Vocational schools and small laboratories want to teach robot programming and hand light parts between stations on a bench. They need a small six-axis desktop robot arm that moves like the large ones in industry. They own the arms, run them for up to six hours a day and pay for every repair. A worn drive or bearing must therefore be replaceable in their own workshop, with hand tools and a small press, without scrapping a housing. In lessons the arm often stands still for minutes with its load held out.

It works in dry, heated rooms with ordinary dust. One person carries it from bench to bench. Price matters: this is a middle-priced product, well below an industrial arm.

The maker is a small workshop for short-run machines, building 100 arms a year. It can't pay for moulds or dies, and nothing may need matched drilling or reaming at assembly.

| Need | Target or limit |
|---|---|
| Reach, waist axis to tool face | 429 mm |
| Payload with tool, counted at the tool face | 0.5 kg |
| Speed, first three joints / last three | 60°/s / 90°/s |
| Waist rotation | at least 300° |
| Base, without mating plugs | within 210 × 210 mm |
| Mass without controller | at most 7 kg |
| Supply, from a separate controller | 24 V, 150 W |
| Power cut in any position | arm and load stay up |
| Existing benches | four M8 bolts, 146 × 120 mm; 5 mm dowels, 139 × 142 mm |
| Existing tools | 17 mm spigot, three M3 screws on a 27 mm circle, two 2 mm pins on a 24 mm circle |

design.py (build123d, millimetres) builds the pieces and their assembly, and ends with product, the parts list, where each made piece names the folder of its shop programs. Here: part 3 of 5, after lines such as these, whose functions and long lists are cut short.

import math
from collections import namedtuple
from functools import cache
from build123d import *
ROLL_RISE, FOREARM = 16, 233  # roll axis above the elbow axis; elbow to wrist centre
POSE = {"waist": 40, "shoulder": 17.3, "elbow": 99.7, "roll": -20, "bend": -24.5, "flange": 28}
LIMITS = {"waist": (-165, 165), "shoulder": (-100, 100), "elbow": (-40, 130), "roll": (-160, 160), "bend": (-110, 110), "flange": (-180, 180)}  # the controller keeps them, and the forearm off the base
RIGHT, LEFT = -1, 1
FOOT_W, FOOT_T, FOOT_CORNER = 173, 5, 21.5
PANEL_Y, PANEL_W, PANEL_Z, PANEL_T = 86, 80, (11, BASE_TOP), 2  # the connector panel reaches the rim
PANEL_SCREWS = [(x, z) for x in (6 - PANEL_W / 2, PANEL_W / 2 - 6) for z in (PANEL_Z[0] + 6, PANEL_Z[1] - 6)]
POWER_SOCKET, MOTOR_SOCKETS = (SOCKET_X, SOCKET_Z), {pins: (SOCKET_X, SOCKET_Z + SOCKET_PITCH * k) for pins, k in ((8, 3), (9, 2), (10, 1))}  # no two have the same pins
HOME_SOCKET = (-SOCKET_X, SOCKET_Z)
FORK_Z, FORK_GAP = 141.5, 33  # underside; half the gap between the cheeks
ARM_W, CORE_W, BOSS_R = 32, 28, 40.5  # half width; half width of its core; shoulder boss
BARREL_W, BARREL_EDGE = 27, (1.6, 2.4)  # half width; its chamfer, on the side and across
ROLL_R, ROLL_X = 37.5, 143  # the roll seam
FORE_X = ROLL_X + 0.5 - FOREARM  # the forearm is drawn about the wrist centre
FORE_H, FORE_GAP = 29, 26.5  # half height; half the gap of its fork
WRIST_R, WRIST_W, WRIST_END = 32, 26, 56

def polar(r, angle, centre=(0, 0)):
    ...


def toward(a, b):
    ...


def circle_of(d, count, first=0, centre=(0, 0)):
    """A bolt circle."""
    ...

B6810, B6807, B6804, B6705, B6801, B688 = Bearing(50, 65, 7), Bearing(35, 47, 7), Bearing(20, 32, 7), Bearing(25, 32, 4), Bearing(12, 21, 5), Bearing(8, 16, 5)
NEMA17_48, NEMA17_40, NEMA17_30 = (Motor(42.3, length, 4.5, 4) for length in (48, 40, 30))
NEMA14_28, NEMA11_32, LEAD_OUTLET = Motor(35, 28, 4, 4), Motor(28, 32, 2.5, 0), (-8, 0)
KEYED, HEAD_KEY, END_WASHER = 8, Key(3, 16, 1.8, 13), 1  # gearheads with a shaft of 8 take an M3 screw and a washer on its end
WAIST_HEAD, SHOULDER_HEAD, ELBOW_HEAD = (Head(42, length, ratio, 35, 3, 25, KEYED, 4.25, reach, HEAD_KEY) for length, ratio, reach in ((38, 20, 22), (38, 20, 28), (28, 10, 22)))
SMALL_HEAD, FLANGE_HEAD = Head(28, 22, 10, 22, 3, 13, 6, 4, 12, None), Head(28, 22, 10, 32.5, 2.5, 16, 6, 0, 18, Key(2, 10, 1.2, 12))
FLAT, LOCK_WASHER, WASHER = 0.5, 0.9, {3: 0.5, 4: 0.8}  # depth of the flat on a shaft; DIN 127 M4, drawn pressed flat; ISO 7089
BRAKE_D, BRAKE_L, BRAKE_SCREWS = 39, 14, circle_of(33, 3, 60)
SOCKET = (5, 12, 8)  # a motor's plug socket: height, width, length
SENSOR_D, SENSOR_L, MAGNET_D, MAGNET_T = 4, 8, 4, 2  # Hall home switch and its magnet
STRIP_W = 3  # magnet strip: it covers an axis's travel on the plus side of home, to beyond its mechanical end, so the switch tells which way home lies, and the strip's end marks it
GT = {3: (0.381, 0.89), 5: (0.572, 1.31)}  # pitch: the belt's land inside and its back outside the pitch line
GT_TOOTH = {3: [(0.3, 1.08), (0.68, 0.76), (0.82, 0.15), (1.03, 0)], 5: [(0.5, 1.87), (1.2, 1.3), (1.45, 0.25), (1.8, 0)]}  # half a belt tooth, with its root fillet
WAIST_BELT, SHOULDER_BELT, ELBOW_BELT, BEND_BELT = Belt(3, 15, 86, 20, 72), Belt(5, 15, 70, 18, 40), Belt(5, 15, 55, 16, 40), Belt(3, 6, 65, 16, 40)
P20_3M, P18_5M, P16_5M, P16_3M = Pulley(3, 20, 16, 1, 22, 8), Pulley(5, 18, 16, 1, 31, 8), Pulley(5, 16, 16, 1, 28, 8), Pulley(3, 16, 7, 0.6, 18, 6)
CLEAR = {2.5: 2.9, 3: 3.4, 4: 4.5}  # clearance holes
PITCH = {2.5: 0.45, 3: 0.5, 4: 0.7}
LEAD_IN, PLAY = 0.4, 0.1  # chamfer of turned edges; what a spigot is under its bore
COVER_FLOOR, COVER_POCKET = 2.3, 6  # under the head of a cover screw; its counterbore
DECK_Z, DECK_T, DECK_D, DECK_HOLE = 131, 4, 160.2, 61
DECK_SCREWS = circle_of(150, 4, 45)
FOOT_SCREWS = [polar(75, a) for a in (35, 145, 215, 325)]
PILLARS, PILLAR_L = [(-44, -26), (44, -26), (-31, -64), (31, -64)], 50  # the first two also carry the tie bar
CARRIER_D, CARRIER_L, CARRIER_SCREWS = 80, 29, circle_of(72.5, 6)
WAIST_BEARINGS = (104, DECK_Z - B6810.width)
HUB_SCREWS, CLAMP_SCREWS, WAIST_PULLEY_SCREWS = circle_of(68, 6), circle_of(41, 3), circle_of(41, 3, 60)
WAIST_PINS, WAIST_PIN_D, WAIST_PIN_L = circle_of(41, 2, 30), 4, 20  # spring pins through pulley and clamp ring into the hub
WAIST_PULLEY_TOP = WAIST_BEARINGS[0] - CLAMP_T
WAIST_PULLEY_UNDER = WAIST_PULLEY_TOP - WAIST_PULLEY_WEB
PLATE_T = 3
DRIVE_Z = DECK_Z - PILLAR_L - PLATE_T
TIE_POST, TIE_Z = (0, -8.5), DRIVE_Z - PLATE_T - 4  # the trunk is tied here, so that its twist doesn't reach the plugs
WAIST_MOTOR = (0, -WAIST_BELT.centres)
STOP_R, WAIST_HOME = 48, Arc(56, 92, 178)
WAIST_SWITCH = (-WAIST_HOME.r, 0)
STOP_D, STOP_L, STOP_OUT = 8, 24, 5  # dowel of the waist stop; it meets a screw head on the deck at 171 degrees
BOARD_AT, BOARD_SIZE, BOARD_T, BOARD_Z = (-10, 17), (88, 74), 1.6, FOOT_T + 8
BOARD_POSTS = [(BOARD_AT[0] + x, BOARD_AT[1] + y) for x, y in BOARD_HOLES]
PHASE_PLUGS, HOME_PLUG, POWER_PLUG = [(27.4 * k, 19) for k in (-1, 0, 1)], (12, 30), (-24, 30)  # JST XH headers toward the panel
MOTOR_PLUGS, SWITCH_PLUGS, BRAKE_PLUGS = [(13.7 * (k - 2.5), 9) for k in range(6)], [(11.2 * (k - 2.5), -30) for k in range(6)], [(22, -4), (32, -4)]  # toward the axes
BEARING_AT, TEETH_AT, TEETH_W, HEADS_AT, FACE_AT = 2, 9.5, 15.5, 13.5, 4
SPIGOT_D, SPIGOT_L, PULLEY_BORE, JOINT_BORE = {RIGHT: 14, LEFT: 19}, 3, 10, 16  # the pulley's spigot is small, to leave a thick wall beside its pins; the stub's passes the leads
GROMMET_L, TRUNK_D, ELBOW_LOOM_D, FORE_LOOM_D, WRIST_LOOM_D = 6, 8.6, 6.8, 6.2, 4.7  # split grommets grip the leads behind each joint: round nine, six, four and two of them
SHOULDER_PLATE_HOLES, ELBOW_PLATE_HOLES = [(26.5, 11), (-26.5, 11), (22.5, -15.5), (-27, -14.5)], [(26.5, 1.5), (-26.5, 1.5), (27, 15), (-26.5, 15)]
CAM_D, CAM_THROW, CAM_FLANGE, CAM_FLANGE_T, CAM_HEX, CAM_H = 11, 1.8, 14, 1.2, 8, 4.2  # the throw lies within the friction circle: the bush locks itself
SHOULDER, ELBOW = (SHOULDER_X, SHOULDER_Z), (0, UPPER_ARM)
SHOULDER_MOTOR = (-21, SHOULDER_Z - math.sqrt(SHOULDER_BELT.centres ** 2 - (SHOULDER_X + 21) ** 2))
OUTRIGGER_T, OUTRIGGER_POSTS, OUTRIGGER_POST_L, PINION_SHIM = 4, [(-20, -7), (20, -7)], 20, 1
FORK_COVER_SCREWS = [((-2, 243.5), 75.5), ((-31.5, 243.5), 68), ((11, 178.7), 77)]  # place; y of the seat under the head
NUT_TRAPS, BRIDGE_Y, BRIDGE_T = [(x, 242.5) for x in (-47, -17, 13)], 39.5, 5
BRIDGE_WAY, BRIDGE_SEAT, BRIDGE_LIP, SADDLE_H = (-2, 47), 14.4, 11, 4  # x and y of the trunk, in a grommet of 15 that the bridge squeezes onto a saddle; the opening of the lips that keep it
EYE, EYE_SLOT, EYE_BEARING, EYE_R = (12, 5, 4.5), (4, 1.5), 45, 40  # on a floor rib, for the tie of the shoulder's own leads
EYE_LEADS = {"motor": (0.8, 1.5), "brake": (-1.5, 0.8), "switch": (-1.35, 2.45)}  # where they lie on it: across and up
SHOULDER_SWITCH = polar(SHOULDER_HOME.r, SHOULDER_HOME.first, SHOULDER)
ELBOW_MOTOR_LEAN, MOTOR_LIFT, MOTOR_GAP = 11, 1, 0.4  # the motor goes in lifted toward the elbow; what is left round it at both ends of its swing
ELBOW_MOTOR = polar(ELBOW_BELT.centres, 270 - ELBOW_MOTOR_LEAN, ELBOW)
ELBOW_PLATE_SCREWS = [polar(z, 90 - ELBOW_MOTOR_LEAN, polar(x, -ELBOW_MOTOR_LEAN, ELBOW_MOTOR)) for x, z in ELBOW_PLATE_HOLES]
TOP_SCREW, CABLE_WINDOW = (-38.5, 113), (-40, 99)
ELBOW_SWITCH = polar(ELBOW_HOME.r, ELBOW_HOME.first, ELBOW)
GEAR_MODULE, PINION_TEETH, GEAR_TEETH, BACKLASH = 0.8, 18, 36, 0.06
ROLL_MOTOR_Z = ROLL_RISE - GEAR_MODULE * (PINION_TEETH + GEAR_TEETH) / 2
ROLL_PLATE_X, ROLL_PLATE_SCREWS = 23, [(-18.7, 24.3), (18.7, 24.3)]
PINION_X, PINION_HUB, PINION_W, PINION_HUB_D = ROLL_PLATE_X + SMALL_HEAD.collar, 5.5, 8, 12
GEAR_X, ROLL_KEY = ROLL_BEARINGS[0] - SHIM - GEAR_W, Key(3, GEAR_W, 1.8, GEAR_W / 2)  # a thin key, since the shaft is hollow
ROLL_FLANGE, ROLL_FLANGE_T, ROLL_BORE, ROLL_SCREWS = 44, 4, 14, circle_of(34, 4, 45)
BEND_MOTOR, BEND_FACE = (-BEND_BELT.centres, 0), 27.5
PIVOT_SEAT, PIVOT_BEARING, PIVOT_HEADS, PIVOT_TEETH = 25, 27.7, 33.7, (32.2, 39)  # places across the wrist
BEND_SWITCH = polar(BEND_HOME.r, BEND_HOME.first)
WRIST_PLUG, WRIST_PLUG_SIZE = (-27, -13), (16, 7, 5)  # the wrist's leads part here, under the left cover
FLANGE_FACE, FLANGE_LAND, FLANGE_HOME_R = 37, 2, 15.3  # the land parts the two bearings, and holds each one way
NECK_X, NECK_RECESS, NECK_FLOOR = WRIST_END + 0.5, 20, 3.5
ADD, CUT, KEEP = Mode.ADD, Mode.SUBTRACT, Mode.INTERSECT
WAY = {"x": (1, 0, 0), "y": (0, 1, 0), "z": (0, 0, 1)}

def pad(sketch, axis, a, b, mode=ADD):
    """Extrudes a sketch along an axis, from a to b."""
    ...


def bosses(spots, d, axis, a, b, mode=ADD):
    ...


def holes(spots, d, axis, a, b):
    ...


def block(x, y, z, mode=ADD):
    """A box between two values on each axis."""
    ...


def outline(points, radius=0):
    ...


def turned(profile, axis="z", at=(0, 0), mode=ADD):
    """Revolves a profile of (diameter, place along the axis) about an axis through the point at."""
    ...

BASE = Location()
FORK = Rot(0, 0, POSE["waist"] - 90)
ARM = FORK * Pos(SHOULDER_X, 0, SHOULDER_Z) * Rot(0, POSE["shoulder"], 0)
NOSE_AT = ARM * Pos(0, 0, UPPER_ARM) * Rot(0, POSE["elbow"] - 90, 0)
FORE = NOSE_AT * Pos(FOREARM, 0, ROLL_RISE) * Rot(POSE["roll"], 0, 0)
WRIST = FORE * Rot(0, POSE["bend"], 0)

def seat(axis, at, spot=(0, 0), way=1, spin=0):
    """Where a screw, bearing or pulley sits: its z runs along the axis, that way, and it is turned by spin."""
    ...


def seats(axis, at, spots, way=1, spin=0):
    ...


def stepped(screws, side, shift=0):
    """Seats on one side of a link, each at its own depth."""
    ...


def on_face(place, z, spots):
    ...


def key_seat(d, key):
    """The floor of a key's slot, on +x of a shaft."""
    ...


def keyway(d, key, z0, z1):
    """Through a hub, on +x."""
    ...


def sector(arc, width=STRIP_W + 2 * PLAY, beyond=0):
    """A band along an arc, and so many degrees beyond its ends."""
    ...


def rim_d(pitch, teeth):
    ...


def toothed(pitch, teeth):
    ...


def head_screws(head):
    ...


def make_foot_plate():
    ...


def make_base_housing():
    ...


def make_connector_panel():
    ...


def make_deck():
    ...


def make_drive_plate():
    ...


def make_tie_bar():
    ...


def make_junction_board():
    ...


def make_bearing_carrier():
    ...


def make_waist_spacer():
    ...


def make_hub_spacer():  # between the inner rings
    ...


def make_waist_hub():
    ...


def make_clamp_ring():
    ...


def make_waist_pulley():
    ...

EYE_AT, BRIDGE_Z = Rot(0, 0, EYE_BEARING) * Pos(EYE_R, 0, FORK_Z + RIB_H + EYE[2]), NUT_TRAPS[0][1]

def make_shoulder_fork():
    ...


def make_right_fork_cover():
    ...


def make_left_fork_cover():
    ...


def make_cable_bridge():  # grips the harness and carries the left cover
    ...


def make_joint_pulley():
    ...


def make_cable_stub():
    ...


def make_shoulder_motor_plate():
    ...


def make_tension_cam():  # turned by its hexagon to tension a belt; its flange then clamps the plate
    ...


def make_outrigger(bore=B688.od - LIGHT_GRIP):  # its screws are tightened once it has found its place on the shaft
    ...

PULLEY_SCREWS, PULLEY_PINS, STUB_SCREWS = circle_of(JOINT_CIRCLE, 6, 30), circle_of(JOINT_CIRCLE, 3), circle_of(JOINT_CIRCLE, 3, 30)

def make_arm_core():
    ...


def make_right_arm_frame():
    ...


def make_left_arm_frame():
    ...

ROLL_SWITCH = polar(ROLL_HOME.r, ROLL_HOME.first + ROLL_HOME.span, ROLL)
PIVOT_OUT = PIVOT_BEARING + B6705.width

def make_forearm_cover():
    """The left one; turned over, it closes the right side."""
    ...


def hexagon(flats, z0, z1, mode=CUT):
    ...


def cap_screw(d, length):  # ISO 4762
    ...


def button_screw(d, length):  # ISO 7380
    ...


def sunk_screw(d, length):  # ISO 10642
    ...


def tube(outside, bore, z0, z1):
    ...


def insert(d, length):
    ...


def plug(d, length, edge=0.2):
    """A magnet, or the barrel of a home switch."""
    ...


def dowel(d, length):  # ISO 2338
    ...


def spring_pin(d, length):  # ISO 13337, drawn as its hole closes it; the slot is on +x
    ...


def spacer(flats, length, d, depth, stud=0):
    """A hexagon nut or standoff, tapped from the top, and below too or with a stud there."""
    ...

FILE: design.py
@cache
def lock_washer():  # DIN 127 M4
    return tube(7.6, 4.1, 0, LOCK_WASHER)


def washer(d):  # ISO 7089
    return tube(2 * d + 1, {3: 3.2, 4: 4.3}[d], 0, WASHER[d])


def end_washer():
    return tube(12, 3.2, 0, END_WASHER)


def grommet(outside, bore):
    """Drawn as it is squeezed between its sleeve and the leads."""
    return tube(outside, bore, 0, GROMMET_L)


def home_strip(arc):
    with BuildPart() as strip:
        pad(sector(arc, STRIP_W), "z", 0, MAGNET_T)
    return strip.part


def wrist_plug():
    """Both halves, mated."""
    length, width, height = WRIST_PLUG_SIZE
    with BuildPart() as pair:
        block((-length / 2, length / 2), (-width / 2, width / 2), (0, height))
        block((-3, 3), (-1, 1), (height, height + 1))  # latch
    return pair.part

def cable_tie():
    """Drawn tight round the trunk and its post, with the tail cut off."""
    post = [polar(2.76 / math.cos(math.pi / 6), -60 * k, TIE_POST) for k in range(4)]
    loop, low = outline([*post, (-4.6, -3.5), (-6, 5), (-5, 6), (0.8, 4.4), (3.3, 2.8), (4.5, 0.4), (4.5, -3.8)]), post[1][1]
    with BuildPart() as tie:
        pad(offset(loop, 1), "z", -1.25, 1.25)
        block((-2.5, 2.5), (low - 3.6, low - 0.5), (-2.35, 2.35))
        pad(loop, "z", -3, 3, CUT)
    return tie.part


def lead_tie():
    """Drawn tight round the shoulder's three leads and the bar of their eye, with the tail cut off."""
    half, under = EYE[1] / 2, EYE_SLOT[1] - EYE[2]
    loop = outline([(-half, under), (half, under), (half, 1.9), (1.6, 3), (-1.6, 3.4), (-half, 2.5)])
    with BuildPart() as tie:
        pad(offset(loop, 1), "x", -1.25, 1.25)
        block((-2.35, 2.35), (half + 0.5, half + 3.6), (under, under + 5))
        pad(loop, "x", -3, 3, CUT)
    return tie.part


@cache
def circlip(clip):
    """It bears on a face at z = 0."""
    groove, _, thickness, width, lug = clip
    with BuildPart() as ring:
        with BuildSketch():
            with Locations((0, 0.2 * width)):
                Circle(groove / 2 + 0.8 * width)
            Rectangle(2.8 * lug, groove / 2 + lug, align=(Align.CENTER, Align.MAX))
            Circle(groove / 2 + lug, mode=KEEP)
            Circle(groove / 2, mode=CUT)
            Rectangle(0.7 * lug, groove, align=(Align.CENTER, Align.MAX), mode=CUT)
            with Locations(*(polar(groove / 2 + lug / 2, 270 + s * math.degrees(1.75 * lug / (groove + lug))) for s in (1, -1))):
                Circle(0.2 * lug, mode=CUT)
        extrude(amount=-thickness)
    return ring.part


@cache
def inner_ring(b):
    out = b.bore + 0.32 * (b.od - b.bore)
    with BuildPart() as ring:
        turned([(b.bore + 0.6, 0), (out, 0), (out, b.width), (b.bore + 0.6, b.width), (b.bore, b.width - 0.3), (b.bore, 0.3)])
    return ring.part


@cache
def outer_ring(b):
    """With its balls and seals as one body."""
    lip, land = b.bore + 0.32 * (b.od - b.bore) + 0.1, b.od - 0.32 * (b.od - b.bore)
    with BuildPart() as ring:
        turned([(lip, 0.3), (land, 0.3), (land, 0), (b.od - 0.6, 0), (b.od, 0.3), (b.od, b.width - 0.3), (b.od - 0.6, b.width), (land, b.width), (land, b.width - 0.3), (lip, b.width - 0.3)])
    return ring.part


def frame_of(motor, z0, z1, corner):
    with BuildSketch() as square:
        Rectangle(motor.side, motor.side)
        chamfer(square.vertices(), corner)
    pad(square.sketch, "z", z0, z1)


@cache
def stator(motor, head, braked=False):
    """A stepper's caps and stack, behind the gearhead whose face is z = 0; the socket is on +x."""
    front = -head.length
    rear = front - motor.length
    with BuildPart() as case:
        frame_of(motor, rear, front, motor.corner + 1.5)
        frame_of(motor, front - 7, front, motor.corner)
        frame_of(motor, rear, rear + 8, motor.corner)
        if motor.socket:
            block((motor.side / 2, motor.side / 2 + SOCKET[0]), (-SOCKET[1] / 2, SOCKET[1] / 2), (rear + motor.socket - SOCKET[2] / 2, rear + motor.socket + SOCKET[2] / 2))
        else:
            bosses([LEAD_OUTLET], 5, "z", rear - 1, rear)  # grommet of its lead
        if braked:
            holes(BRAKE_SCREWS, 2.5, "z", rear, rear + 7)
        holes([(0, 0)], 5.1, "z", rear, front)
        holes([(0, 0)], 0.6 * motor.side + 0.4, "z", rear + 6, front - 6)
    return case.part


@cache
def rotor(motor, head, braked=False):
    front = -head.length
    rear = front - motor.length
    with BuildPart() as part:
        bosses([(0, 0)], 5, "z", rear - (BRAKE_L - 2 if braked else -0.5), -10.3)
        bosses([(0, 0)], 0.6 * motor.side, "z", rear + 6.1, front - 6.1)
        if braked:
            block((2.5 - FLAT, 3), (-3, 3), (rear - BRAKE_L, rear), CUT)
    return part.part


@cache
def gear_case(motor, head):
    with BuildPart() as case:
        frame_of(motor, -head.length, 0 if head.d == motor.side else 4 - head.length, min(motor.corner, 2.5 if head.d == motor.side else 9))
        bosses([(0, 0)], head.d, "z", -head.length, 0)
        bosses([(0, 0)], head.pilot, "z", 0, 2)
        holes([(0, 0)], head.shaft + 0.1, "z", -8, 2)
        holes([(0, 0)], head.d - 6, "z", -head.length, -7)
        holes(head_screws(head), head.screw, "z", -6, 0)
    return case.part


@cache
def parallel_key(key):
    with BuildPart() as part:
        with BuildSketch():
            SlotOverall(key.length, key.w)
        extrude(amount=key.w)
        chamfer(part.faces().sort_by(Axis.Z)[0].edges() + part.faces().sort_by(Axis.Z)[-1].edges(), 0.2)
    return part.part


def head_key(head):
    return key_seat(head.shaft, head.key) * parallel_key(head.key)


@cache
def gear_output(head):
    """Shaft, carrier and planets of a gearhead; their teeth aren't drawn."""
    ring = head.d - 6.2
    with BuildPart() as output:
        bosses([(0, 0)], head.shaft, "z", -8, head.reach)
        bosses([(0, 0)], ring - 1, "z", -10, -7.1)
        bosses(circle_of((ring + 5.2) / 2, 3), (ring - 5.2) / 2, "z", 0.1 - head.length, -10)
        if head.collar:
            bosses([(0, 0)], head.shaft + 2, "z", 2.2, head.collar)
        if head.shaft == KEYED:
            holes([(0, 0)], 3, "z", head.reach - 9, head.reach)  # M3
        if head.key:
            with BuildSketch(key_seat(head.shaft, head.key)):
                SlotOverall(head.key.length, head.key.w - 0.02)  # P9
            extrude(amount=head.key.w, mode=CUT)
        else:
            block((head.shaft / 2 - FLAT, head.shaft), (-4, 4), (max(3, head.collar), head.reach), CUT)
    return output.part


@cache
def brake_body():
    """Coil, springs and armature; z = 0 is the motor's rear face."""
    with BuildPart() as body:
        turned([(29, 0), (BRAKE_D, 0), (BRAKE_D, BRAKE_L - 0.5), (BRAKE_D - 1, BRAKE_L), (9.2, BRAKE_L), (9.2, 4.1), (29, 4.1)])
        holes(BRAKE_SCREWS, CLEAR[2.5], "z", 0, BRAKE_L)
    return body.part


@cache
def brake_disc():
    with BuildPart() as disc:
        turned([(5, 1), (28, 1), (28, 4), (9, 4), (9, 12), (5, 12)])
        block((2.5 - FLAT, 3), (-2, 2), (1, 12))
    return disc.part


def pulley_length(p):
    return p.face + 2 * p.flange


def pulley_screws(place):
    """The first set screw bears on the flat and the second on the round; each lies in line with a groove."""
    return [place, place * Rot(0, 0, 90) * Pos(FLAT, 0, 0)]


@cache
def pulley(p):
    length = pulley_length(p)
    with BuildPart() as part:
        pad(toothed(p.pitch, p.teeth), "z", p.flange, length - p.flange)
        bosses([(0, 0)], p.rim, "z", 0, p.flange)
        bosses([(0, 0)], p.rim, "z", length - p.flange, length)
        holes([(0, 0)], p.bore, "z", 0, length)
        if p.bore == KEYED:
            keyway(p.bore, HEAD_KEY, 0, length)
        else:
            for axis in "xy":
                holes([(0, length / 2)], 3, axis, 0, p.rim)
    return part.part


@cache
def pulley_screw(p):
    tip = p.bore / 2 - FLAT
    with BuildPart() as part:
        bosses([(0, pulley_length(p) / 2)], 3, "x", tip, tip + 3)
    return part.part


def belt_point(b, s, h):
    """The point that lies s along a belt, clockwise from the small pulley at the origin, and h outside its pitch line; the large pulley is on +x."""
    r1, r2, c = b.small * b.pitch / math.tau, b.large * b.pitch / math.tau, b.centres
    a = math.asin((r1 - r2) / c)
    run, s = c * math.cos(a), s % (b.pitch * b.teeth)
    wrap = r2 * (math.pi - 2 * a)
    if s < run:
        return (r1 + h) * math.sin(a) + s * math.cos(a), (r1 + h) * math.cos(a) - s * math.sin(a)
    if s < run + wrap:
        return polar(r2 + h, math.degrees(math.pi / 2 - a - (s - run) / r2), (c, 0))
    if s < 2 * run + wrap:
        return c + (r2 + h) * math.sin(a) - (s - run - wrap) * math.cos(a), -(r2 + h) * math.cos(a) - (s - run - wrap) * math.sin(a)
    return polar(r1 + h, math.degrees(a - math.pi / 2 - (s - 2 * run - wrap) / r1))


def belt_mesh(b, place, large):
    """Lays a belt's teeth in the grooves of the large pulley: gives where its first tooth lies, and how the small pulley is then turned."""
    r1, r2 = b.small * b.pitch / math.tau, b.large * b.pitch / math.tau
    a, groove = math.asin((r1 - r2) / b.centres), Plane(place.inverse() * large).x_dir
    first = (b.centres * math.cos(a) + r2 * (math.pi / 2 - a - math.atan2(groove.Y, groove.X))) % b.pitch
    return first, math.degrees(math.pi / 2 - a - first / r1)


def belt(b, first):
    land, back = GT[b.pitch]
    half = [(u, -land - depth) for u, depth in GT_TOOTH[b.pitch]]
    teeth = [belt_point(b, first + k * b.pitch + u, h) for k in range(b.teeth) for u, h in [(-u, h) for u, h in half[::-1]] + half]
    r1, r2 = (n * b.pitch / math.tau + back for n in (b.small, b.large))
    angle = 90 + math.degrees(math.asin((r2 - r1) / b.centres))
    with BuildSketch() as loop:
        with BuildLine():
            CenterArc((0, 0), r1, angle, 360 - 2 * angle)
            CenterArc((b.centres, 0), r2, -angle, 2 * angle)
            for s in (1, -1):
                Line(polar(r1, s * angle), polar(r2, s * angle, (b.centres, 0)))
        make_face()
        add(Face(Wire.make_polygon(teeth[::-1])), mode=CUT)
    with BuildPart() as part:
        pad(loop.sketch, "z", -b.width / 2, b.width / 2)
    return part.part


@cache
def gx_socket(pins):
    """GX16 panel socket: the panel's back lies on z = 0, and the plug comes from +z."""
    with BuildPart() as socket:
        turned([(0, -7.5), (16, -7.5), (16, -2.5), (19, -2.5), (19, 0), (16, 0), (16, 11.5), (13.2, 11.5), (13.2, 1), (0, 1)])
        bosses(circle_of(7.6, pins - (pins > 6)) + [(0, 0)] * (pins > 6), 1, "z", -12, 8)
    return socket.part


@cache
def gx_nut():
    with BuildPart() as nut:
        hexagon(18, PANEL_T, PANEL_T + 2, ADD)
        holes([(0, 0)], 16, "z", 0, 5)
    return nut.part


# ======================================================================== Where the drives lie, each in the frame of its link
def belt_drive(b, small, axis, way, middle, small_at, large_at, large):
    """Places a belt, and its small pulley in mesh: the belt's place, its first tooth, the pulley's place."""
    place = seat(axis, middle, small_at, way, toward(small_at, large_at))
    first, turn = belt_mesh(b, place, large)
    return place, first, place * Rot(0, 0, turn) * Pos(0, 0, -pulley_length(small) / 2)


def pulley_end(place, p):
    return place * Pos(0, 0, pulley_length(p))


def on_shaft(face, driven):
    """The place of a shaft that stands on a motor's face, with its key or flat toward the keyway or set screw of what it drives."""
    return driven * Pos(0, 0, (driven.inverse() * face).position.Z)


WAIST_PULLEY_AT = Pos(0, 0, WAIST_PULLEY_TOP)
WAIST_BELT_AT, WAIST_TOOTH, WAIST_PINION_AT = belt_drive(WAIST_BELT, P20_3M, "z", 1, DRIVE_Z + WAIST_HEAD.collar + pulley_length(P20_3M) / 2, WAIST_MOTOR, (0, 0), FORK * WAIST_PULLEY_AT)
WAIST_MOTOR_AT = seat("z", DRIVE_Z, WAIST_MOTOR, 1, 180)
WAIST_SHAFT_AT = on_shaft(WAIST_MOTOR_AT, WAIST_PINION_AT)

SHOULDER_PULLEY_AT, SHOULDER_STUB_AT = seat("y", -ARM_W, way=RIGHT, spin=30), seat("y", ARM_W, spin=90)
SHOULDER_BELT_AT, SHOULDER_TOOTH, SHOULDER_PINION_AT = belt_drive(SHOULDER_BELT, P18_5M, "y", RIGHT, -(ARM_W + TEETH_AT + TEETH_W / 2), SHOULDER_MOTOR, SHOULDER, FORK.inverse() * ARM * SHOULDER_PULLEY_AT)
SHOULDER_MOTOR_AT = seat("y", -(ARM_W + FACE_AT), SHOULDER_MOTOR, RIGHT)
SHOULDER_SHAFT_AT = on_shaft(SHOULDER_MOTOR_AT, SHOULDER_PINION_AT)
OUTRIGGER_AT = SHOULDER_MOTOR_AT * Pos(0, 0, PLATE_T + OUTRIGGER_POST_L)
OUTRIGGER_BEARING_AT = pulley_end(SHOULDER_PINION_AT, P18_5M) * Pos(0, 0, PINION_SHIM)
SHOULDER_BRAKE_AT = SHOULDER_MOTOR_AT * Pos(0, 0, -SHOULDER_HEAD.length - NEMA17_48.length) * Rot(180, 0, 0)

ELBOW_PULLEY_AT, ELBOW_STUB_AT = seat("y", -BARREL_W, way=RIGHT, spin=30), seat("y", BARREL_W, spin=90)
ELBOW_BELT_AT, ELBOW_TOOTH, ELBOW_PINION_AT = belt_drive(ELBOW_BELT, P16_5M, "y", RIGHT, -(BARREL_W + TEETH_AT + TEETH_W / 2), ELBOW_MOTOR, ELBOW, ARM.inverse() * NOSE_AT * ELBOW_PULLEY_AT)
ELBOW_PLATE_AT = seat("y", -(BARREL_W + FACE_AT), ELBOW_MOTOR, RIGHT, -ELBOW_MOTOR_LEAN)
ELBOW_MOTOR_AT = ELBOW_PLATE_AT * Rot(0, 0, 180)
ELBOW_SHAFT_AT = on_shaft(ELBOW_MOTOR_AT, ELBOW_PINION_AT)
ELBOW_BRAKE_AT = ELBOW_MOTOR_AT * Pos(0, 0, -ELBOW_HEAD.length - NEMA17_40.length) * Rot(180, 0, 0)

ROLL_MOTOR_AT = seat("x", ROLL_PLATE_X, (0, ROLL_MOTOR_Z), 1, 90)
ROLL_GEAR_AT = seat("x", GEAR_X - FOREARM)
ROLL_PINION_AT = seat("x", PINION_X, (0, ROLL_MOTOR_Z), 1, 90 + 180 / PINION_TEETH - (90 + POSE["roll"]) * GEAR_TEETH / PINION_TEETH)

BEND_PULLEY_AT, BEND_STUB_AT = seat("y", 0, way=RIGHT), seat("y", 0)
BEND_BELT_AT, BEND_TOOTH, BEND_PINION_AT = belt_drive(BEND_BELT, P16_3M, "y", RIGHT, -sum(PIVOT_TEETH) / 2, BEND_MOTOR, (0, 0), FORE.inverse() * WRIST * BEND_PULLEY_AT)
BEND_MOTOR_AT = seat("y", -BEND_FACE, BEND_MOTOR, RIGHT, 180)

FLANGE_MOTOR_AT, NECK_AT = seat("x", FLANGE_FACE), seat("x", NECK_X)
SHOULDER_GRIP, ELBOW_GRIP, FORE_GRIP, WRIST_GRIP = seat("y", ARM_W - SPIGOT_L), seat("y", BARREL_W + FACE_AT), seat("x", FORE_X + ROLL_FLANGE_T - GROMMET_L), seat("y", PIVOT_SEAT)  # of the grommets


def cam_seat(plate, spots):
    """The eccentric bush of a motor plate, on the second of its screws."""
    return plate * Pos(spots[1][0] + CAM_THROW, spots[1][1], PLATE_T)


def plate_seats(plate, spots, washer_t):
    """Where the four screws of a motor plate bear: on the plate, on its eccentric bush, and on two washers."""
    return [plate * Pos(*spot, PLATE_T + rise) for spot, rise in zip(spots, (0, CAM_H, washer_t, washer_t))]


SHOULDER_PLATE_SEATS, ELBOW_PLATE_SEATS = plate_seats(SHOULDER_MOTOR_AT, SHOULDER_PLATE_HOLES, WASHER[4]), plate_seats(ELBOW_PLATE_AT, ELBOW_PLATE_HOLES, WASHER[3])


def pin_seats(place, z, spots):
    """Each spring pin has its slot turned along its circle, in the line of its load."""
    return [place * Pos(*spot, z) * Rot(0, 0, toward((0, 0), spot) + 90) for spot in spots]


def pressing(place, z, radius, length):
    """The place of a set screw whose tip bears on the flat of a shaft of that radius, along +x of place."""
    return place * Pos(radius - FLAT + length, 0, z) * Rot(0, 90, 0)


# ======================================================================== Words of the product
ORANGE, GREY, ALUMINIUM = "#b8701f paint", "#6f7072 paint", "aluminium 6061-T6"
KEYED_SHAFT = "keyed shaft 8 for 300 N radial"
WAIST_GEARMOTOR = f"NEMA 17 stepper motor 42 x 30, 0.22 N m, 1.2 A, with planetary gearbox 20:1 for 10 N m, {KEYED_SHAFT}"
SHOULDER_GEARMOTOR = f"NEMA 17 stepper motor 42 x 48, 0.55 N m, 2 A, rear shaft, with planetary gearbox 20:1 for 10 N m, {KEYED_SHAFT}, long"
ELBOW_GEARMOTOR = f"NEMA 17 stepper motor 42 x 40, 0.42 N m, 1.5 A, rear shaft, with planetary gearbox 10:1 for 5 N m, {KEYED_SHAFT}"
WRIST_GEARMOTOR = "NEMA 14 stepper motor 35 x 28, 0.12 N m, 0.8 A, with planetary gearbox 10:1, D shaft 6"
FLANGE_GEARMOTOR = "NEMA 11 stepper motor 28 x 32, 0.06 N m, 0.67 A, flying lead, with planetary gearbox 10:1, keyed shaft 6"
BRAKE = "spring-applied brake 0.32 N m, 24 V, over-excited, 1.5 W holding, D bore 5, 39 x 14"


def made(folder, material, finish):
    return {"folder": folder, "material": material, "finish": finish}


def unit(name, material, finish, grams, threads=None, **more):
    return {"bought": name, "material": material, "finish": finish, "grams": grams, **({"threads": threads} if threads else {}), **more}


TIE = unit("cable tie 2.5 x 100, nylon, 80 N", "pa66", "white plastic", 0.3, flexible=True)


def thread(d, z0, z1, spot=(0, 0), male=False):
    return {"male": male, "d": d, "pitch": PITCH.get(d, 1), "from": [*spot, z0], "to": [*spot, z1]}


def head_threads(head):
    return [thread(head.screw, 0, -6, spot) for spot in head_screws(head)]


def brake_threads(motor, head):
    rear = -head.length - motor.length
    return [thread(2.5, rear, rear + 7, spot) for spot in BRAKE_SCREWS]


def shaft_thread(head):
    return [thread(3, head.reach, head.reach - 9)]


def pulley_name(p):
    return f"timing pulley {p.pitch}MGT, {p.pitch} mm pitch, {p.teeth} teeth, {3 * int(p.face / 3)} mm belt, without hub, bore {p.bore}" + f" with keyway {HEAD_KEY.w}" * (p.bore == KEYED)


def radial_thread(p, male):
    z, tip = pulley_length(p) / 2, p.bore / 2 - FLAT * male
    end = tip + 3 if male else (rim_d(p.pitch, p.teeth) - 1) / 2
    return [{"male": male, "d": 3, "pitch": PITCH[3], "from": [*polar(end, angle), z], "to": [*polar(tip, angle), z]} for angle in (0, 90)[:2 - male]]


def pulley_unit(p, grams, material="aluminium"):
    return unit(pulley_name(p), material, material, grams, p.bore != KEYED and radial_thread(p, False))


def pulley_screw_unit(p):
    return unit(pulley_name(p), "steel", "blackened steel", 0.2, radial_thread(p, True))


def belt_unit(b, grams):
    return unit(f"timing belt {b.pitch}MGT, {b.pitch} mm pitch, {b.width} wide, endless, {b.pitch * b.teeth} long, {b.teeth} teeth", "rubber", "black rubber", grams, flexible=True)


def strip_unit(arc):
    length = arc.r * math.radians(arc.span)
    return unit(f"flexible magnet strip {STRIP_W} x {MAGNET_T}, one pole on its face, {length:.0f} long", "rubber", "black rubber", round(0.022 * length, 1))


def grommet_unit(outside, bore, grams):
    return unit(f"split rubber grommet {outside} x {bore}, {GROMMET_L} long", "rubber", "black rubber", grams)


def pin_unit(d, length, shear, grams):
    return unit(f"slotted spring pin ISO 13337 {d} x {length}, light duty, {shear} kN", "spring steel", "oiled spring steel", grams, flexible=True)


def key_unit(key, grams):
    return unit(f"parallel key DIN6885 A {key.w} x {key.w} x {key.length}, steel C45", "steel C45", "bright steel", grams)


def circlip_unit(d, clip, grams):
    return unit(f"shaft circlip DIN 471 {d} x {clip.thickness}, groove {clip.groove} x {clip.slot}", "spring steel", "blackened steel", grams, flexible=True)


def socket_unit(pins):
    return unit(f"GX aviation connector, 16 mm panel socket, {pins} pins, 125 V, {5 if pins < 9 else 3} A", "zinc", "chrome", 10, [thread(16, 0, 11.5, male=True)])


def socket_nut_unit(pins):
    return {**socket_unit(pins), "material": "brass", "grams": 1.3, "threads": [thread(16, PANEL_T, PANEL_T + 2)]}


def journal(bands, k):
    """Band k of a turned piece carries a bearing, and is drawn at the middle of its tolerance; it and the shoulder beside it are the datums."""
    (d, z0, z1), shoulder = bands[0][k], bands[0][k + 1][0]
    skin = [0, d / 2, z1 - 2]
    return {"general": "ISO 2768-mK", "datums": [[0, (d + shoulder) / 4, z1], skin], "features": [{"at": skin, "size": "js6", "ra": 0.8}]}


def copies(name, first, last):
    return [f"{name}-{k}" for k in range(first, last + 1)]


def joined(names, other, how):
    return [[name, other, how] for name in names]


def point(frame, *xyz):
    return [round(v, 4) for v in (frame * Pos(*xyz)).position]


def vector(frame, way):
    """An axis of a link's frame, "+x" to "-z"."""
    return [round(v, 6) for v in (frame * Pos(Vector(WAY[way[1]]) * int(way[0] + "1"))).position - frame.position]


def hinge(name, on, moves, frame, way="+z"):
    limits = {"range": [round(limit - POSE[name], 1) for limit in LIMITS[name]]} if name in LIMITS else {}
    return {"name": name, "type": "hinge", "on": on, "moves": moves, "at": point(frame, 0, 0, 0), "axis": vector(frame, way), **limits}


def put(frame, way, travel, *names):
    return {"put": list(names), "from": vector(frame, way), "travel": travel}


def steer(name, frame, *moves):
    """A way out in several moves, each an axis of the frame and a travel."""
    return {"put": [name], "path": [[round(travel * c, 3) for c in vector(frame, way)] for way, travel in moves]}


def pose(seconds, **angles):
    return {"move": {name: round(angle - POSE[name], 1) for name, angle in angles.items()}, "seconds": seconds}


# ======================================================================== Harness. A way is a list of corners, each on a body; its bends are rounded
FRAMES = {"base": BASE, "fork": FORK, "upper arm": ARM, "elbow housing": NOSE_AT, "forearm": FORE, "wrist": WRIST}
MOTOR_LEAD, SWITCH_LEAD, BRAKE_LEAD = (3, "black rubber"), (1.6, "grey plastic"), (1.6, "red plastic")  # 4 x 0.25, 3 x 0.05 and 2 x 0.08 mm2
PHASE_LEAD, PANEL_LEAD = (4.5, "black rubber"), (3.5, "grey plastic")  # 8 x 0.25; 8 x 0.08 or 4 x 0.25 mm2
HEADER_H, BEND_R = 7, 11


def corners(body, *points):
    return [(body, (FRAMES[body] * Pos(*xyz)).position) for xyz in points]


def header(spot, rise):
    x, y, z = BOARD_AT[0] + spot[0], BOARD_AT[1] + spot[1], BOARD_Z + BOARD_T + HEADER_H
    return corners("base", (x, y, z), (x, y, z + rise))


def into(body, terminal, reach):
    """The last straight of a cable, down the z of a terminal."""
    return corners(body, (terminal * Pos(0, 0, reach)).position, terminal.position)


def motor_socket(place, motor, head, from_behind=False):
    rear = -motor.length - head.length
    if not motor.socket:
        return place * Pos(*LEAD_OUTLET, rear - 1) * Rot(180, 0, 0)
    if from_behind:
        return place * Pos((motor.side + SOCKET[0]) / 2, 0, rear) * Rot(180, 0, 0)
    return place * Pos(motor.side / 2 + SOCKET[0], 0, rear + motor.socket) * Rot(0, 90, 0)


def brake_outlet(place, angle):
    return place * Rot(0, 0, angle) * Pos(BRAKE_D / 2, 0, BRAKE_L - 6) * Rot(0, 90, 0)


def lane(way, u, v, count, rising=1):
    """The first corners of a way, for a cable that lies u and v off its middle on the waist axis."""
    shift, before, shifted = Vector(u, v, 0), Vector(0, 0, rising), []
    for (body, here), (_, ahead) in zip(way[:count], way[1:]):
        after = (ahead - here).normalized()
        mitre = (before + after).normalized()
        shifted.append((body, here + shift - before * (shift.dot(mitre) / before.dot(mitre))))
        shift, before = shift - mitre * (2 * shift.dot(mitre)), after
    return shifted


def in_trunk(u, v, count):
    return lane(SERVICE_LOOP, u, v, len(SERVICE_LOOP) - 1, -1)[::-1] + lane(TRUNK, u, v, count)


def gripped(bodies, grip, spot, *places):
    """The corners before and behind a grommet, for a lead that lies at that spot in it; the grommet is on the second body."""
    return [(body, (FRAMES[bodies[1]] * grip * Pos(*spot, z)).position) for body, z in zip(bodies, places)]


def through_elbow(spot, *places):
    return gripped(("upper arm", "elbow housing"), ELBOW_GRIP, spot, *places)


def through_roll(spot, *places):
    return gripped(("elbow housing", "forearm"), FORE_GRIP, spot, *places)


def through_bend(spot, *places):
    return gripped(("forearm", "wrist"), WRIST_GRIP, spot, *places)


def over_eye(lead, *places):
    """The corners before and behind the tie of the shoulder's leads."""
    return corners("fork", *((EYE_AT * Pos(x, *EYE_LEADS[lead])).position for x in places))


def wrist_plug_end(way, offset):
    length, _, height = WRIST_PLUG_SIZE
    return seat("x", WRIST_PLUG[0] + way * length / 2, (PIVOT_OUT + height / 2, WRIST_PLUG[1] + offset), way)


# The trunk runs along the waist, shoulder and elbow axes, and up the left side between them. Its loop, and the bows of the other leads in the base, let the foot plate come off by 70 with the board plugged
SERVICE_LOOP = corners("base", (0, 0, 52), (38, -14, 54), (68, 2, 56), (56, 32, 52), (34, 14, 40))
TRUNK = [*corners("base", (0, 0, TIE_Z + 5)), *corners("fork", (0, 0, 152), (5, 10.5, 174.5), (5, 26, 201.5), (*BRIDGE_WAY, BRIDGE_Z - 11.5), (*BRIDGE_WAY, BRIDGE_Z + 10), (-7.5, 62, 273.5), (-9, 61, 289.5)),
         *corners("upper arm", (0, 8, 0), (-2, -2.5, 21), (-42, 0, 58.5), (-41, 19, 95), (-37, 34.5, 100.5), (-24, 49.5, 108.5), (0, 52, 139))]


def cable(lead, *ways):
    (d, finish), (bodies, points) = lead, zip(*(corner for way in ways for corner in way))
    legs = [b - a for a, b in zip(points, points[1:])]
    runs = [leg.normalized() for leg in legs]
    halves = [0, *(math.tan(math.radians(a.get_angle(b)) / 2) for a, b in zip(runs, runs[1:])), 0]
    through = [(bodies[0], points[0], runs[0])]
    for k in range(1, len(legs)):
        radius = min(max(BEND_R, 3.5 * d), *(legs[i].length / (halves[i] + halves[i + 1] + 1e-9) for i in (k - 1, k)))
        tangent, before, after = radius * halves[k], runs[k - 1], runs[k]
        crown = [(points[k] + (after - before).normalized() * (math.hypot(radius, tangent) - radius), (before + after).normalized())] if halves[k] > 0.3 else []
        through += [(bodies[k], *spot) for spot in [(points[k] - before * tangent, before), *crown, (points[k] + after * tangent, after)]]
    through.append((bodies[-1], points[-1], runs[-1]))
    through = [a for a, b in zip(through, through[1:]) if a is through[0] or (a[1] - b[1]).length > 0.8] + through[-1:]
    return {"d": d, "finish": finish, "through": [[body, [round(c, 3) for c in at], [round(c, 4) for c in run]] for body, at, run in through]}

def harness():
    return [
        # Waist
        cable(MOTOR_LEAD, header(MOTOR_PLUGS[0], 3), corners("base", (-47, 16.5, 41), (-47.5, 8.5, 41), (-43, -50, 16)), into("base", motor_socket(WAIST_MOTOR_AT, NEMA17_30, WAIST_HEAD), 9.5)),
        cable(SWITCH_LEAD, header(SWITCH_PLUGS[0], 6), corners("base", (-72, -24.5, 64), (-74, -18.5, 65.5), (-73, 43.5, 63.5)), into("base", seat("z", DECK_Z, WAIST_SWITCH, -1), 2)),
        # Shoulder
        cable(MOTOR_LEAD, header(MOTOR_PLUGS[1], 19), corners("base", (68, 35, 22)), in_trunk(-4.3, 4.3, 1), corners("fork", (-6.5, 4.5, 100), (0, 8, 124), (6, 6.5, 151)), over_eye("motor", -15, 15),
              into("fork", motor_socket(SHOULDER_MOTOR_AT, NEMA17_48, SHOULDER_HEAD), 33)),
        cable(BRAKE_LEAD, header(BRAKE_PLUGS[0], 4), corners("base", (21.5, 18.5, 45.5)), in_trunk(3.5, -3.5, 1), corners("fork", (8, 2, 149)), over_eye("brake", -15, 24), into("fork", brake_outlet(SHOULDER_BRAKE_AT, 0), 36)),
        cable(SWITCH_LEAD, header(SWITCH_PLUGS[1], 5), corners("base", (24.5, 23, 41)), in_trunk(-3.5, -3.5, 1), corners("fork", (3, -6.5, 115), (7.5, -1.5, 156)), over_eye("switch", -17, 9),
              corners("fork", (42, 36, 184), (30, 52, 200), (6, 54, 222), (-22, 53, 228), (-24, 50, 243.5)),
              into("fork", seat("y", FORK_GAP + SENSOR_L, SHOULDER_SWITCH), 0.5)),
        # Elbow
        cable(MOTOR_LEAD, header(MOTOR_PLUGS[2], 9.5), corners("base", (36, -3.5, 47.5)), in_trunk(-1.7, 1.7, 12), corners("upper arm", (-42, 38.5, 102)),
              into("upper arm", motor_socket(ELBOW_MOTOR_AT, NEMA17_40, ELBOW_HEAD, True), 18.5)),
        cable(BRAKE_LEAD, header(BRAKE_PLUGS[1], 4), corners("base", (49, 28, 66.5)), in_trunk(0, 0, 12), corners("upper arm", (-38, 41.5, 104), (-37.5, 63.5, 103.5)),
              into("upper arm", brake_outlet(ELBOW_BRAKE_AT, 78), 8)),
        cable(SWITCH_LEAD, header(SWITCH_PLUGS[2], 5), corners("base", (36.5, 24, 44.5)), in_trunk(-3.5, 0, 12), corners("upper arm", (-36, 37, 107), (-26, 42, 113)),
              into("upper arm", seat("y", CORE_W + SENSOR_L, ELBOW_SWITCH), 6)),
        # Roll
        cable(MOTOR_LEAD, header(MOTOR_PLUGS[3], 7), corners("base", (42, 10.5, 43.5)), in_trunk(-1.7, -1.7, 14), through_elbow(polar(1.75, 180), 19, -8.5), corners("elbow housing", (-13.5, 11.5, 28.5)),
              into("elbow housing", motor_socket(ROLL_MOTOR_AT, NEMA14_28, SMALL_HEAD), 7)),
        cable(SWITCH_LEAD, header(SWITCH_PLUGS[3], 3.5), corners("base", (17, 9.5, 45.5)), in_trunk(0, -3.5, 14), through_elbow(polar(2.6, 120), 15, -10), corners("elbow housing", (13, 15.5, 19), (25, -0.5, 37.5), (59, 1, 36), (93.5, 12.5, 16.5)),
              into("elbow housing", seat("x", ROLL_X - SENSOR_L, ROLL_SWITCH, -1), 2)),
        # Bend
        cable(MOTOR_LEAD, header(MOTOR_PLUGS[4], 17), corners("base", (35.5, 13.5, 47.5)), in_trunk(1.7, 1.7, 14), through_elbow(polar(1.75, 300), 21.5, -5.5), corners("elbow housing", (7.5, 14.5, 16.5), (18, 8, 17)),
              through_roll((0, 1.55), -111, 12), corners("forearm", (-68.5, 31, 29), (-72.5, 32.5, 9.5)), into("forearm", motor_socket(BEND_MOTOR_AT, NEMA14_28, SMALL_HEAD, True), 10)),
        cable(SWITCH_LEAD, header(SWITCH_PLUGS[4], 3.5), corners("base", (43.5, 9, 52.5)), in_trunk(0, 3.5, 14), through_elbow(polar(2.6, 240), 21.5, -1.5), corners("elbow housing", (4.5, 10.5, 15.5)),
              through_roll((-1.75, 0), -112, 11), corners("forearm", (-69.5, 11, 18), (-65.5, 14.5, 19), (-31.5, 38, 18.5)), into("forearm", seat("y", FORE_GAP + SENSOR_L, BEND_SWITCH), 7.5)),
        # Flange, as far as the wrist plug
        cable(MOTOR_LEAD, header(MOTOR_PLUGS[5], 6), corners("base", (37, 12, 42.5)), in_trunk(1.7, -1.7, 14), through_elbow(polar(1.75, 60), 16.5, -7.5), corners("elbow housing", (12.5, 15, 3.5), (19.5, 7, 9)),
              through_roll((0, -1.55), -115.5, 16.5), corners("forearm", (-73.5, 25.5, -18)), into("forearm", wrist_plug_end(-1, -1.5), 2)),
        cable(SWITCH_LEAD, header(SWITCH_PLUGS[5], 4.5), corners("base", (36.5, 17, 46)), in_trunk(3.5, 0, 14), through_elbow(polar(2.6, 0), 18.5, 0.5), corners("elbow housing", (4.5, 23, 1.5)),
              through_roll((1.75, 0), -114, 11.5), corners("forearm", (-75.5, 18.5, -9.5), (-72, 25.5, -12.5)), into("forearm", wrist_plug_end(-1, 1.5), 1)),
        # From there, in a coil round the pivot that winds and unwinds as the wrist bends
        cable(MOTOR_LEAD, into("forearm", wrist_plug_end(1, -1.5), 0.5)[::-1], corners("forearm", (28.5, 36, -17), (28, 40, 20.5), (-1.5, 41.5, 17.5)), through_bend((-0.8, 0), 11, -9.3),
              corners("wrist", (-27.5, 15.7, 0)), into("wrist", motor_socket(FLANGE_MOTOR_AT, NEMA11_32, FLANGE_HEAD), 9.5)),
        cable(SWITCH_LEAD, into("forearm", wrist_plug_end(1, 1.5), 0.5)[::-1], corners("forearm", (30, 39, -16), (27.5, 42, 18), (6, 42, 16.5)), through_bend((1.5, 0), 10.5, -9),
              into("wrist", seat("x", WRIST_END - SENSOR_L, (FLANGE_HOME_R, 0), -1), 39)),
        # Panel
        cable(PHASE_LEAD, header(PHASE_PLUGS[0], 5), corners("base", (-50.5, -6.5, 111), (-42, 14, 114.5)), into("base", seat("y", PANEL_Y - 12, MOTOR_SOCKETS[8], -1), 4.5)),
        cable(PHASE_LEAD, header(PHASE_PLUGS[1], 17), corners("base", (-50, 1, 98.5), (-37.5, 30, 98.5)), into("base", seat("y", PANEL_Y - 12, MOTOR_SOCKETS[9], -1), 4)),
        cable(PHASE_LEAD, header(PHASE_PLUGS[2], 10), corners("base", (1.5, 14, 72.5), (-19.5, 18, 78)), into("base", seat("y", PANEL_Y - 12, MOTOR_SOCKETS[10], -1), 3.5)),
        cable(PANEL_LEAD, header(HOME_PLUG, 2), corners("base", (-0.5, 34, 68.5), (19.5, 44, 66.5)), into("base", seat("y", PANEL_Y - 12, HOME_SOCKET, -1), 5.5)),
        cable(PANEL_LEAD, header(POWER_PLUG, 5), corners("base", (-41.5, 7, 83), (-16.5, 41.5, 56)), into("base", seat("y", PANEL_Y - 12, POWER_SOCKET, -1), 4.5)),
    ]


if __name__ == "__main__":
    joint_pulley, cable_stub, tension_cam, forearm_cover = make_joint_pulley(), make_cable_stub(), make_tension_cam(), make_forearm_cover()
    assembly = Compound(children=[
        # Base
        BASE * make_base_housing(),  # Base housing-1
        BASE * make_foot_plate(),  # Foot plate-1
        *[at * insert(4, 8) for at in seats("z", FOOT_T, FOOT_SCREWS, -1)],  # Insert M4x8
        *[at * insert(4, 8) for at in seats("z", DECK_Z, DECK_SCREWS)],  # Insert M4x8
        *[at * insert(3, 4) for at in seats("y", PANEL_Y, PANEL_SCREWS)],  # Insert M3x4
        *[at * sunk_screw(4, 12) for at in seats("z", 0, FOOT_SCREWS, -1)],  # Countersunk screw M4x12
        seat("y", PANEL_Y + PANEL_T, way=-1) * make_connector_panel(),  # Connector panel-1
        *[at * button_screw(3, 6) for at in seats("y", PANEL_Y + PANEL_T, PANEL_SCREWS)],  # Button screw M3x6
        seat("y", PANEL_Y, MOTOR_SOCKETS[8]) * gx_socket(8),  # Socket 8 pins-1
        seat("y", PANEL_Y, MOTOR_SOCKETS[8]) * gx_nut(),  # Nut of socket 8 pins-1
        seat("y", PANEL_Y, MOTOR_SOCKETS[9]) * gx_socket(9),  # Socket 9 pins-1
        seat("y", PANEL_Y, MOTOR_SOCKETS[9]) * gx_nut(),  # Nut of socket 9 pins-1
        seat("y", PANEL_Y, MOTOR_SOCKETS[10]) * gx_socket(10),  # Socket 10 pins-1
        seat("y", PANEL_Y, MOTOR_SOCKETS[10]) * gx_nut(),  # Nut of socket 10 pins-1
        *[at * gx_socket(7) for at in seats("y", PANEL_Y, [HOME_SOCKET])],  # Socket 7 pins
        *[at * gx_nut() for at in seats("y", PANEL_Y, [HOME_SOCKET])],  # Nut of socket 7 pins
        *[at * gx_socket(4) for at in seats("y", PANEL_Y, [POWER_SOCKET])],  # Socket 4 pins
        *[at * gx_nut() for at in seats("y", PANEL_Y, [POWER_SOCKET])],  # Nut of socket 4 pins
        *[at * spacer(5.5, BOARD_Z - FOOT_T, 3, 6, 4) for at in seats("z", FOOT_T, BOARD_POSTS)],  # Standoff M3
        Pos(*BOARD_AT, BOARD_Z) * make_junction_board(),  # Junction board-1
        *[at * button_screw(3, 6) for at in seats("z", BOARD_Z + BOARD_T, BOARD_POSTS)],  # Button screw M3x6
        Pos(0, 0, DECK_Z) * make_deck(),  # Deck-1
        *[at * cap_screw(4, 10) for at in seats("z", DECK_Z + DECK_T, DECK_SCREWS)],  # Cap screw M4x10
        Pos(0, 0, DECK_Z) * make_bearing_carrier(),  # Bearing carrier-1
        *[at * sunk_screw(4, 10) for at in seats("z", DECK_Z + DECK_T, CARRIER_SCREWS)],  # Countersunk screw M4x10
        Pos(0, 0, WAIST_BEARINGS[0]) * outer_ring(B6810),  # Bearing 6810 outer ring-1
        Pos(0, 0, WAIST_BEARINGS[0]) * inner_ring(B6810),  # Bearing 6810 inner ring-1
        Pos(0, 0, WAIST_BEARINGS[1]) * outer_ring(B6810),  # Bearing 6810 outer ring-2
        Pos(0, 0, WAIST_BEARINGS[1]) * inner_ring(B6810),  # Bearing 6810 inner ring-2
        Pos(0, 0, WAIST_BEARINGS[0] + B6810.width) * make_waist_spacer(),  # Waist spacer-1
        *[at * lock_washer() for at in seats("z", DECK_Z + DECK_T, [(0, STOP_R)])],  # Spring washer M4
        seat("z", DECK_Z + DECK_T + LOCK_WASHER, (0, STOP_R)) * cap_screw(4, 6),  # Cap screw M4x6-1
        Pos(*WAIST_SWITCH, DECK_Z) * plug(SENSOR_D, SENSOR_L),  # Home switch-1
        *[at * spacer(7, PILLAR_L, 4, 10) for at in seats("z", DECK_Z - PILLAR_L, PILLARS)],  # Pillar
        *[at * sunk_screw(4, 12) for at in seats("z", DECK_Z + DECK_T, PILLARS)],  # Countersunk screw M4x12
        *[at * washer(4) for at in seats("z", DRIVE_Z, PILLARS[2:], -1)],  # Washer M4
        *[at * cap_screw(4, 12) for at in seats("z", DRIVE_Z - WASHER[4], PILLARS[2:], -1)],  # Cap screw M4x12
        *[at * cap_screw(4, 12) for at in seats("z", DRIVE_Z - PLATE_T, PILLARS[:2], -1)],  # Cap screw M4x12
        Pos(0, 0, DRIVE_Z - PLATE_T) * make_tie_bar(),  # Tie bar-1
        *[seat("z", DRIVE_Z - PLATE_T, TIE_POST, -1) * spacer(5.5, BOARD_Z - FOOT_T, 3, 6, 4)],  # Standoff M3
        Pos(0, 0, TIE_Z) * cable_tie(),  # Cable tie-1
        # Waist drive
        Pos(0, 0, DRIVE_Z) * make_drive_plate(),  # Drive plate-1
        WAIST_MOTOR_AT * stator(NEMA17_30, WAIST_HEAD),  # Waist motor stator-1
        WAIST_MOTOR_AT * rotor(NEMA17_30, WAIST_HEAD),  # Waist motor rotor-1
        WAIST_MOTOR_AT * gear_case(NEMA17_30, WAIST_HEAD),  # Waist motor gear case-1
        WAIST_SHAFT_AT * gear_output(WAIST_HEAD),  # Waist motor output-1
        *[at * sunk_screw(3, 8) for at in on_face(WAIST_MOTOR_AT, PLATE_T, head_screws(WAIST_HEAD))],  # Countersunk screw M3x8
        WAIST_SHAFT_AT * head_key(WAIST_HEAD),  # Key-1
        WAIST_PINION_AT * pulley(P20_3M),  # Pulley 3M 20-1
        pulley_end(WAIST_PINION_AT, P20_3M) * end_washer(),  # End washer-1
        *[pulley_end(WAIST_PINION_AT, P20_3M) * Pos(0, 0, END_WASHER) * button_screw(3, 8)],  # Button screw M3x8
        WAIST_BELT_AT * belt(WAIST_BELT, WAIST_TOOTH),  # Waist belt-1
        # Shoulder fork
        FORK * make_shoulder_fork(),  # Shoulder fork-1
        *[FORK * at * insert(4, 6) for at in seats("z", FORK_Z, HUB_SCREWS, -1)],  # Insert M4x6
        FORK * Pos(0, 0, FORK_Z) * make_waist_hub(),  # Waist hub-1
        *[FORK * at * sunk_screw(4, 12) for at in seats("z", FORK_Z - 5, HUB_SCREWS, -1)],  # Countersunk screw M4x12
        FORK * Pos(STOP_R, 0, FORK_Z - STOP_OUT) * dowel(STOP_D, STOP_L),  # Waist stop pin-1
        FORK * Pos(0, 0, FORK_Z) * home_strip(WAIST_HOME),  # Waist home strip-1
        FORK * WAIST_PULLEY_AT * make_clamp_ring(),  # Clamp ring-1
        *[FORK * at * sunk_screw(4, 12) for at in seats("z", WAIST_PULLEY_TOP, CLAMP_SCREWS, -1)],  # Countersunk screw M4x12
        FORK * WAIST_PULLEY_AT * make_waist_pulley(),  # Waist pulley-1
        *[FORK * at * spring_pin(WAIST_PIN_D, WAIST_PIN_L) for at in pin_seats(BASE, WAIST_PULLEY_UNDER + WAIST_PIN_L, WAIST_PINS)],  # Spring pin 4x20
        *[FORK * at * washer(4) for at in seats("z", WAIST_PULLEY_UNDER, WAIST_PULLEY_SCREWS, -1)],  # Washer M4
        *[FORK * at * lock_washer() for at in seats("z", WAIST_PULLEY_UNDER - WASHER[4], WAIST_PULLEY_SCREWS, -1)],  # Spring washer M4
        *[FORK * at * cap_screw(4, 20) for at in seats("z", WAIST_PULLEY_UNDER - WASHER[4] - LOCK_WASHER, WAIST_PULLEY_SCREWS, -1)],  # Cap screw M4x20
        FORK * Pos(0, 0, WAIST_BEARINGS[0] + B6810.width) * make_hub_spacer(),  # Hub spacer-1
        FORK * seat("y", -ARM_W - BEARING_AT, SHOULDER, RIGHT) * outer_ring(B6807),  # Bearing 6807 outer ring-1
        FORK * seat("y", -ARM_W - BEARING_AT, SHOULDER, RIGHT) * inner_ring(B6807),  # Bearing 6807 inner ring-1
        FORK * seat("y", ARM_W + BEARING_AT, SHOULDER) * outer_ring(B6807),  # Bearing 6807 outer ring-2
        FORK * seat("y", ARM_W + BEARING_AT, SHOULDER) * inner_ring(B6807),  # Bearing 6807 inner ring-2
        FORK * seat("y", FORK_GAP, SHOULDER_SWITCH) * plug(SENSOR_D, SENSOR_L),  # Home switch-2
        FORK * SHOULDER_MOTOR_AT * stator(NEMA17_48, SHOULDER_HEAD, True),  # Shoulder motor stator-1
        FORK * SHOULDER_MOTOR_AT * rotor(NEMA17_48, SHOULDER_HEAD, True),  # Shoulder motor rotor-1
        FORK * SHOULDER_MOTOR_AT * gear_case(NEMA17_48, SHOULDER_HEAD),  # Shoulder motor gear case-1
        FORK * SHOULDER_SHAFT_AT * gear_output(SHOULDER_HEAD),  # Shoulder motor output-1
        FORK * SHOULDER_BRAKE_AT * brake_disc(),  # Brake disc-1
        FORK * SHOULDER_BRAKE_AT * brake_body(),  # Brake body-1
        *[FORK * at * cap_screw(2.5, 20) for at in on_face(SHOULDER_BRAKE_AT, BRAKE_L, BRAKE_SCREWS)],  # Cap screw M2.5x20
        FORK * SHOULDER_MOTOR_AT * make_shoulder_motor_plate(),  # Shoulder motor plate-1
        *[FORK * at * sunk_screw(3, 8) for at in on_face(SHOULDER_MOTOR_AT, PLATE_T, head_screws(SHOULDER_HEAD))],  # Countersunk screw M3x8
        *[FORK * at * insert(4, 8) for at in on_face(SHOULDER_MOTOR_AT, 0, SHOULDER_PLATE_HOLES)],  # Insert M4x8
        FORK * cam_seat(SHOULDER_MOTOR_AT, SHOULDER_PLATE_HOLES) * tension_cam,  # Tension cam-1
        *[FORK * at * washer(4) for at in on_face(SHOULDER_MOTOR_AT, PLATE_T, SHOULDER_PLATE_HOLES[2:])],  # Washer M4
        *[FORK * at * lock_washer() for at in SHOULDER_PLATE_SEATS],  # Spring washer M4
        *[FORK * at * Pos(0, 0, LOCK_WASHER) * cap_screw(4, 12) for at in [SHOULDER_PLATE_SEATS[0], *SHOULDER_PLATE_SEATS[2:]]],  # Cap screw M4x12
        *[FORK * SHOULDER_PLATE_SEATS[1] * Pos(0, 0, LOCK_WASHER) * cap_screw(4, 16)],  # Cap screw M4x16
        *[FORK * at * spacer(7, OUTRIGGER_POST_L, 4, 8) for at in on_face(SHOULDER_MOTOR_AT, PLATE_T, OUTRIGGER_POSTS)],  # Outrigger post
        *[FORK * at * Rot(180, 0, 0) * sunk_screw(4, 10) for at in on_face(SHOULDER_MOTOR_AT, 0, OUTRIGGER_POSTS)],  # Countersunk screw M4x10
        FORK * OUTRIGGER_AT * make_outrigger(),  # Outrigger-1
        *[FORK * at * button_screw(4, 10) for at in on_face(OUTRIGGER_AT, OUTRIGGER_T, OUTRIGGER_POSTS)],  # Button screw M4x10
        FORK * OUTRIGGER_BEARING_AT * outer_ring(B688),  # Bearing 688 outer ring-1
        FORK * OUTRIGGER_BEARING_AT * inner_ring(B688),  # Bearing 688 inner ring-1
        FORK * SHOULDER_SHAFT_AT * head_key(SHOULDER_HEAD),  # Key-2
        FORK * SHOULDER_PINION_AT * pulley(P18_5M),  # Pulley 5M 18-1
        FORK * pulley_end(SHOULDER_PINION_AT, P18_5M) * tube(KEYED + 2, KEYED + PLAY, 0, PINION_SHIM),  # Pinion shim-1
        FORK * OUTRIGGER_BEARING_AT * Pos(0, 0, B688.width) * end_washer(),  # End washer-2
        *[FORK * OUTRIGGER_BEARING_AT * Pos(0, 0, B688.width + END_WASHER) * button_screw(3, 8)],  # Button screw M3x8
        FORK * SHOULDER_BELT_AT * belt(SHOULDER_BELT, SHOULDER_TOOTH),  # Shoulder belt-1
        FORK * make_cable_bridge(),  # Cable bridge-1
        FORK * Pos(*BRIDGE_WAY, BRIDGE_Z - GROMMET_L / 2) * grommet(BRIDGE_SEAT, TRUNK_D),  # Trunk grommet-1
        FORK * EYE_AT * lead_tie(),  # Lead tie-1
        *[FORK * at * spacer(7, 3.2, 4, 3.2) for at in seats("y", FORK_GAP + 4, NUT_TRAPS, -1, 30)],  # Nut M4
        *[FORK * at * lock_washer() for at in seats("y", BRIDGE_Y + BRIDGE_T, NUT_TRAPS)],  # Spring washer M4
        *[FORK * at * cap_screw(4, 12) for at in seats("y", BRIDGE_Y + BRIDGE_T + LOCK_WASHER, NUT_TRAPS)],  # Cap screw M4x12
        *[FORK * at * insert(3, 4) for at in stepped(FORK_COVER_SCREWS, RIGHT, -COVER_FLOOR)],  # Insert M3x4
        *[FORK * at * insert(3, 4) for at in stepped(FORK_COVER_SCREWS[2:], LEFT, -COVER_FLOOR)],  # Insert M3x4
        *[FORK * at * insert(3, 4) for at in stepped(FORK_COVER_SCREWS[:2], LEFT, -COVER_FLOOR)],  # Insert M3x4
        FORK * make_right_fork_cover(),  # Right fork cover-1
        FORK * make_left_fork_cover(),  # Left fork cover-1
        *[FORK * at * button_screw(3, 6) for at in stepped(FORK_COVER_SCREWS, RIGHT)],  # Button screw M3x6
        *[FORK * at * button_screw(3, 6) for at in stepped(FORK_COVER_SCREWS, LEFT)],  # Button screw M3x6
        # Upper arm
        ARM * make_arm_core(),  # Arm core-1
        ARM * make_right_arm_frame(),  # Right arm frame-1
        ARM * make_left_arm_frame(),  # Left arm frame-1
        *[ARM * at * insert(4, 8) for at in seats("y", -CORE_W, PULLEY_SCREWS, RIGHT)],  # Insert M4x8
        *[ARM * at * insert(4, 8) for at in seats("y", CORE_W, STUB_SCREWS)],  # Insert M4x8
        *[ARM * at * insert(4, 8) for at in seats("y", -CORE_W, ELBOW_PLATE_SCREWS[:2], RIGHT)],  # Insert M4x8
        *[ARM * at * insert(3, 4) for at in seats("y", -CORE_W, [*ELBOW_PLATE_SCREWS[2:], TOP_SCREW], RIGHT)],  # Insert M3x4
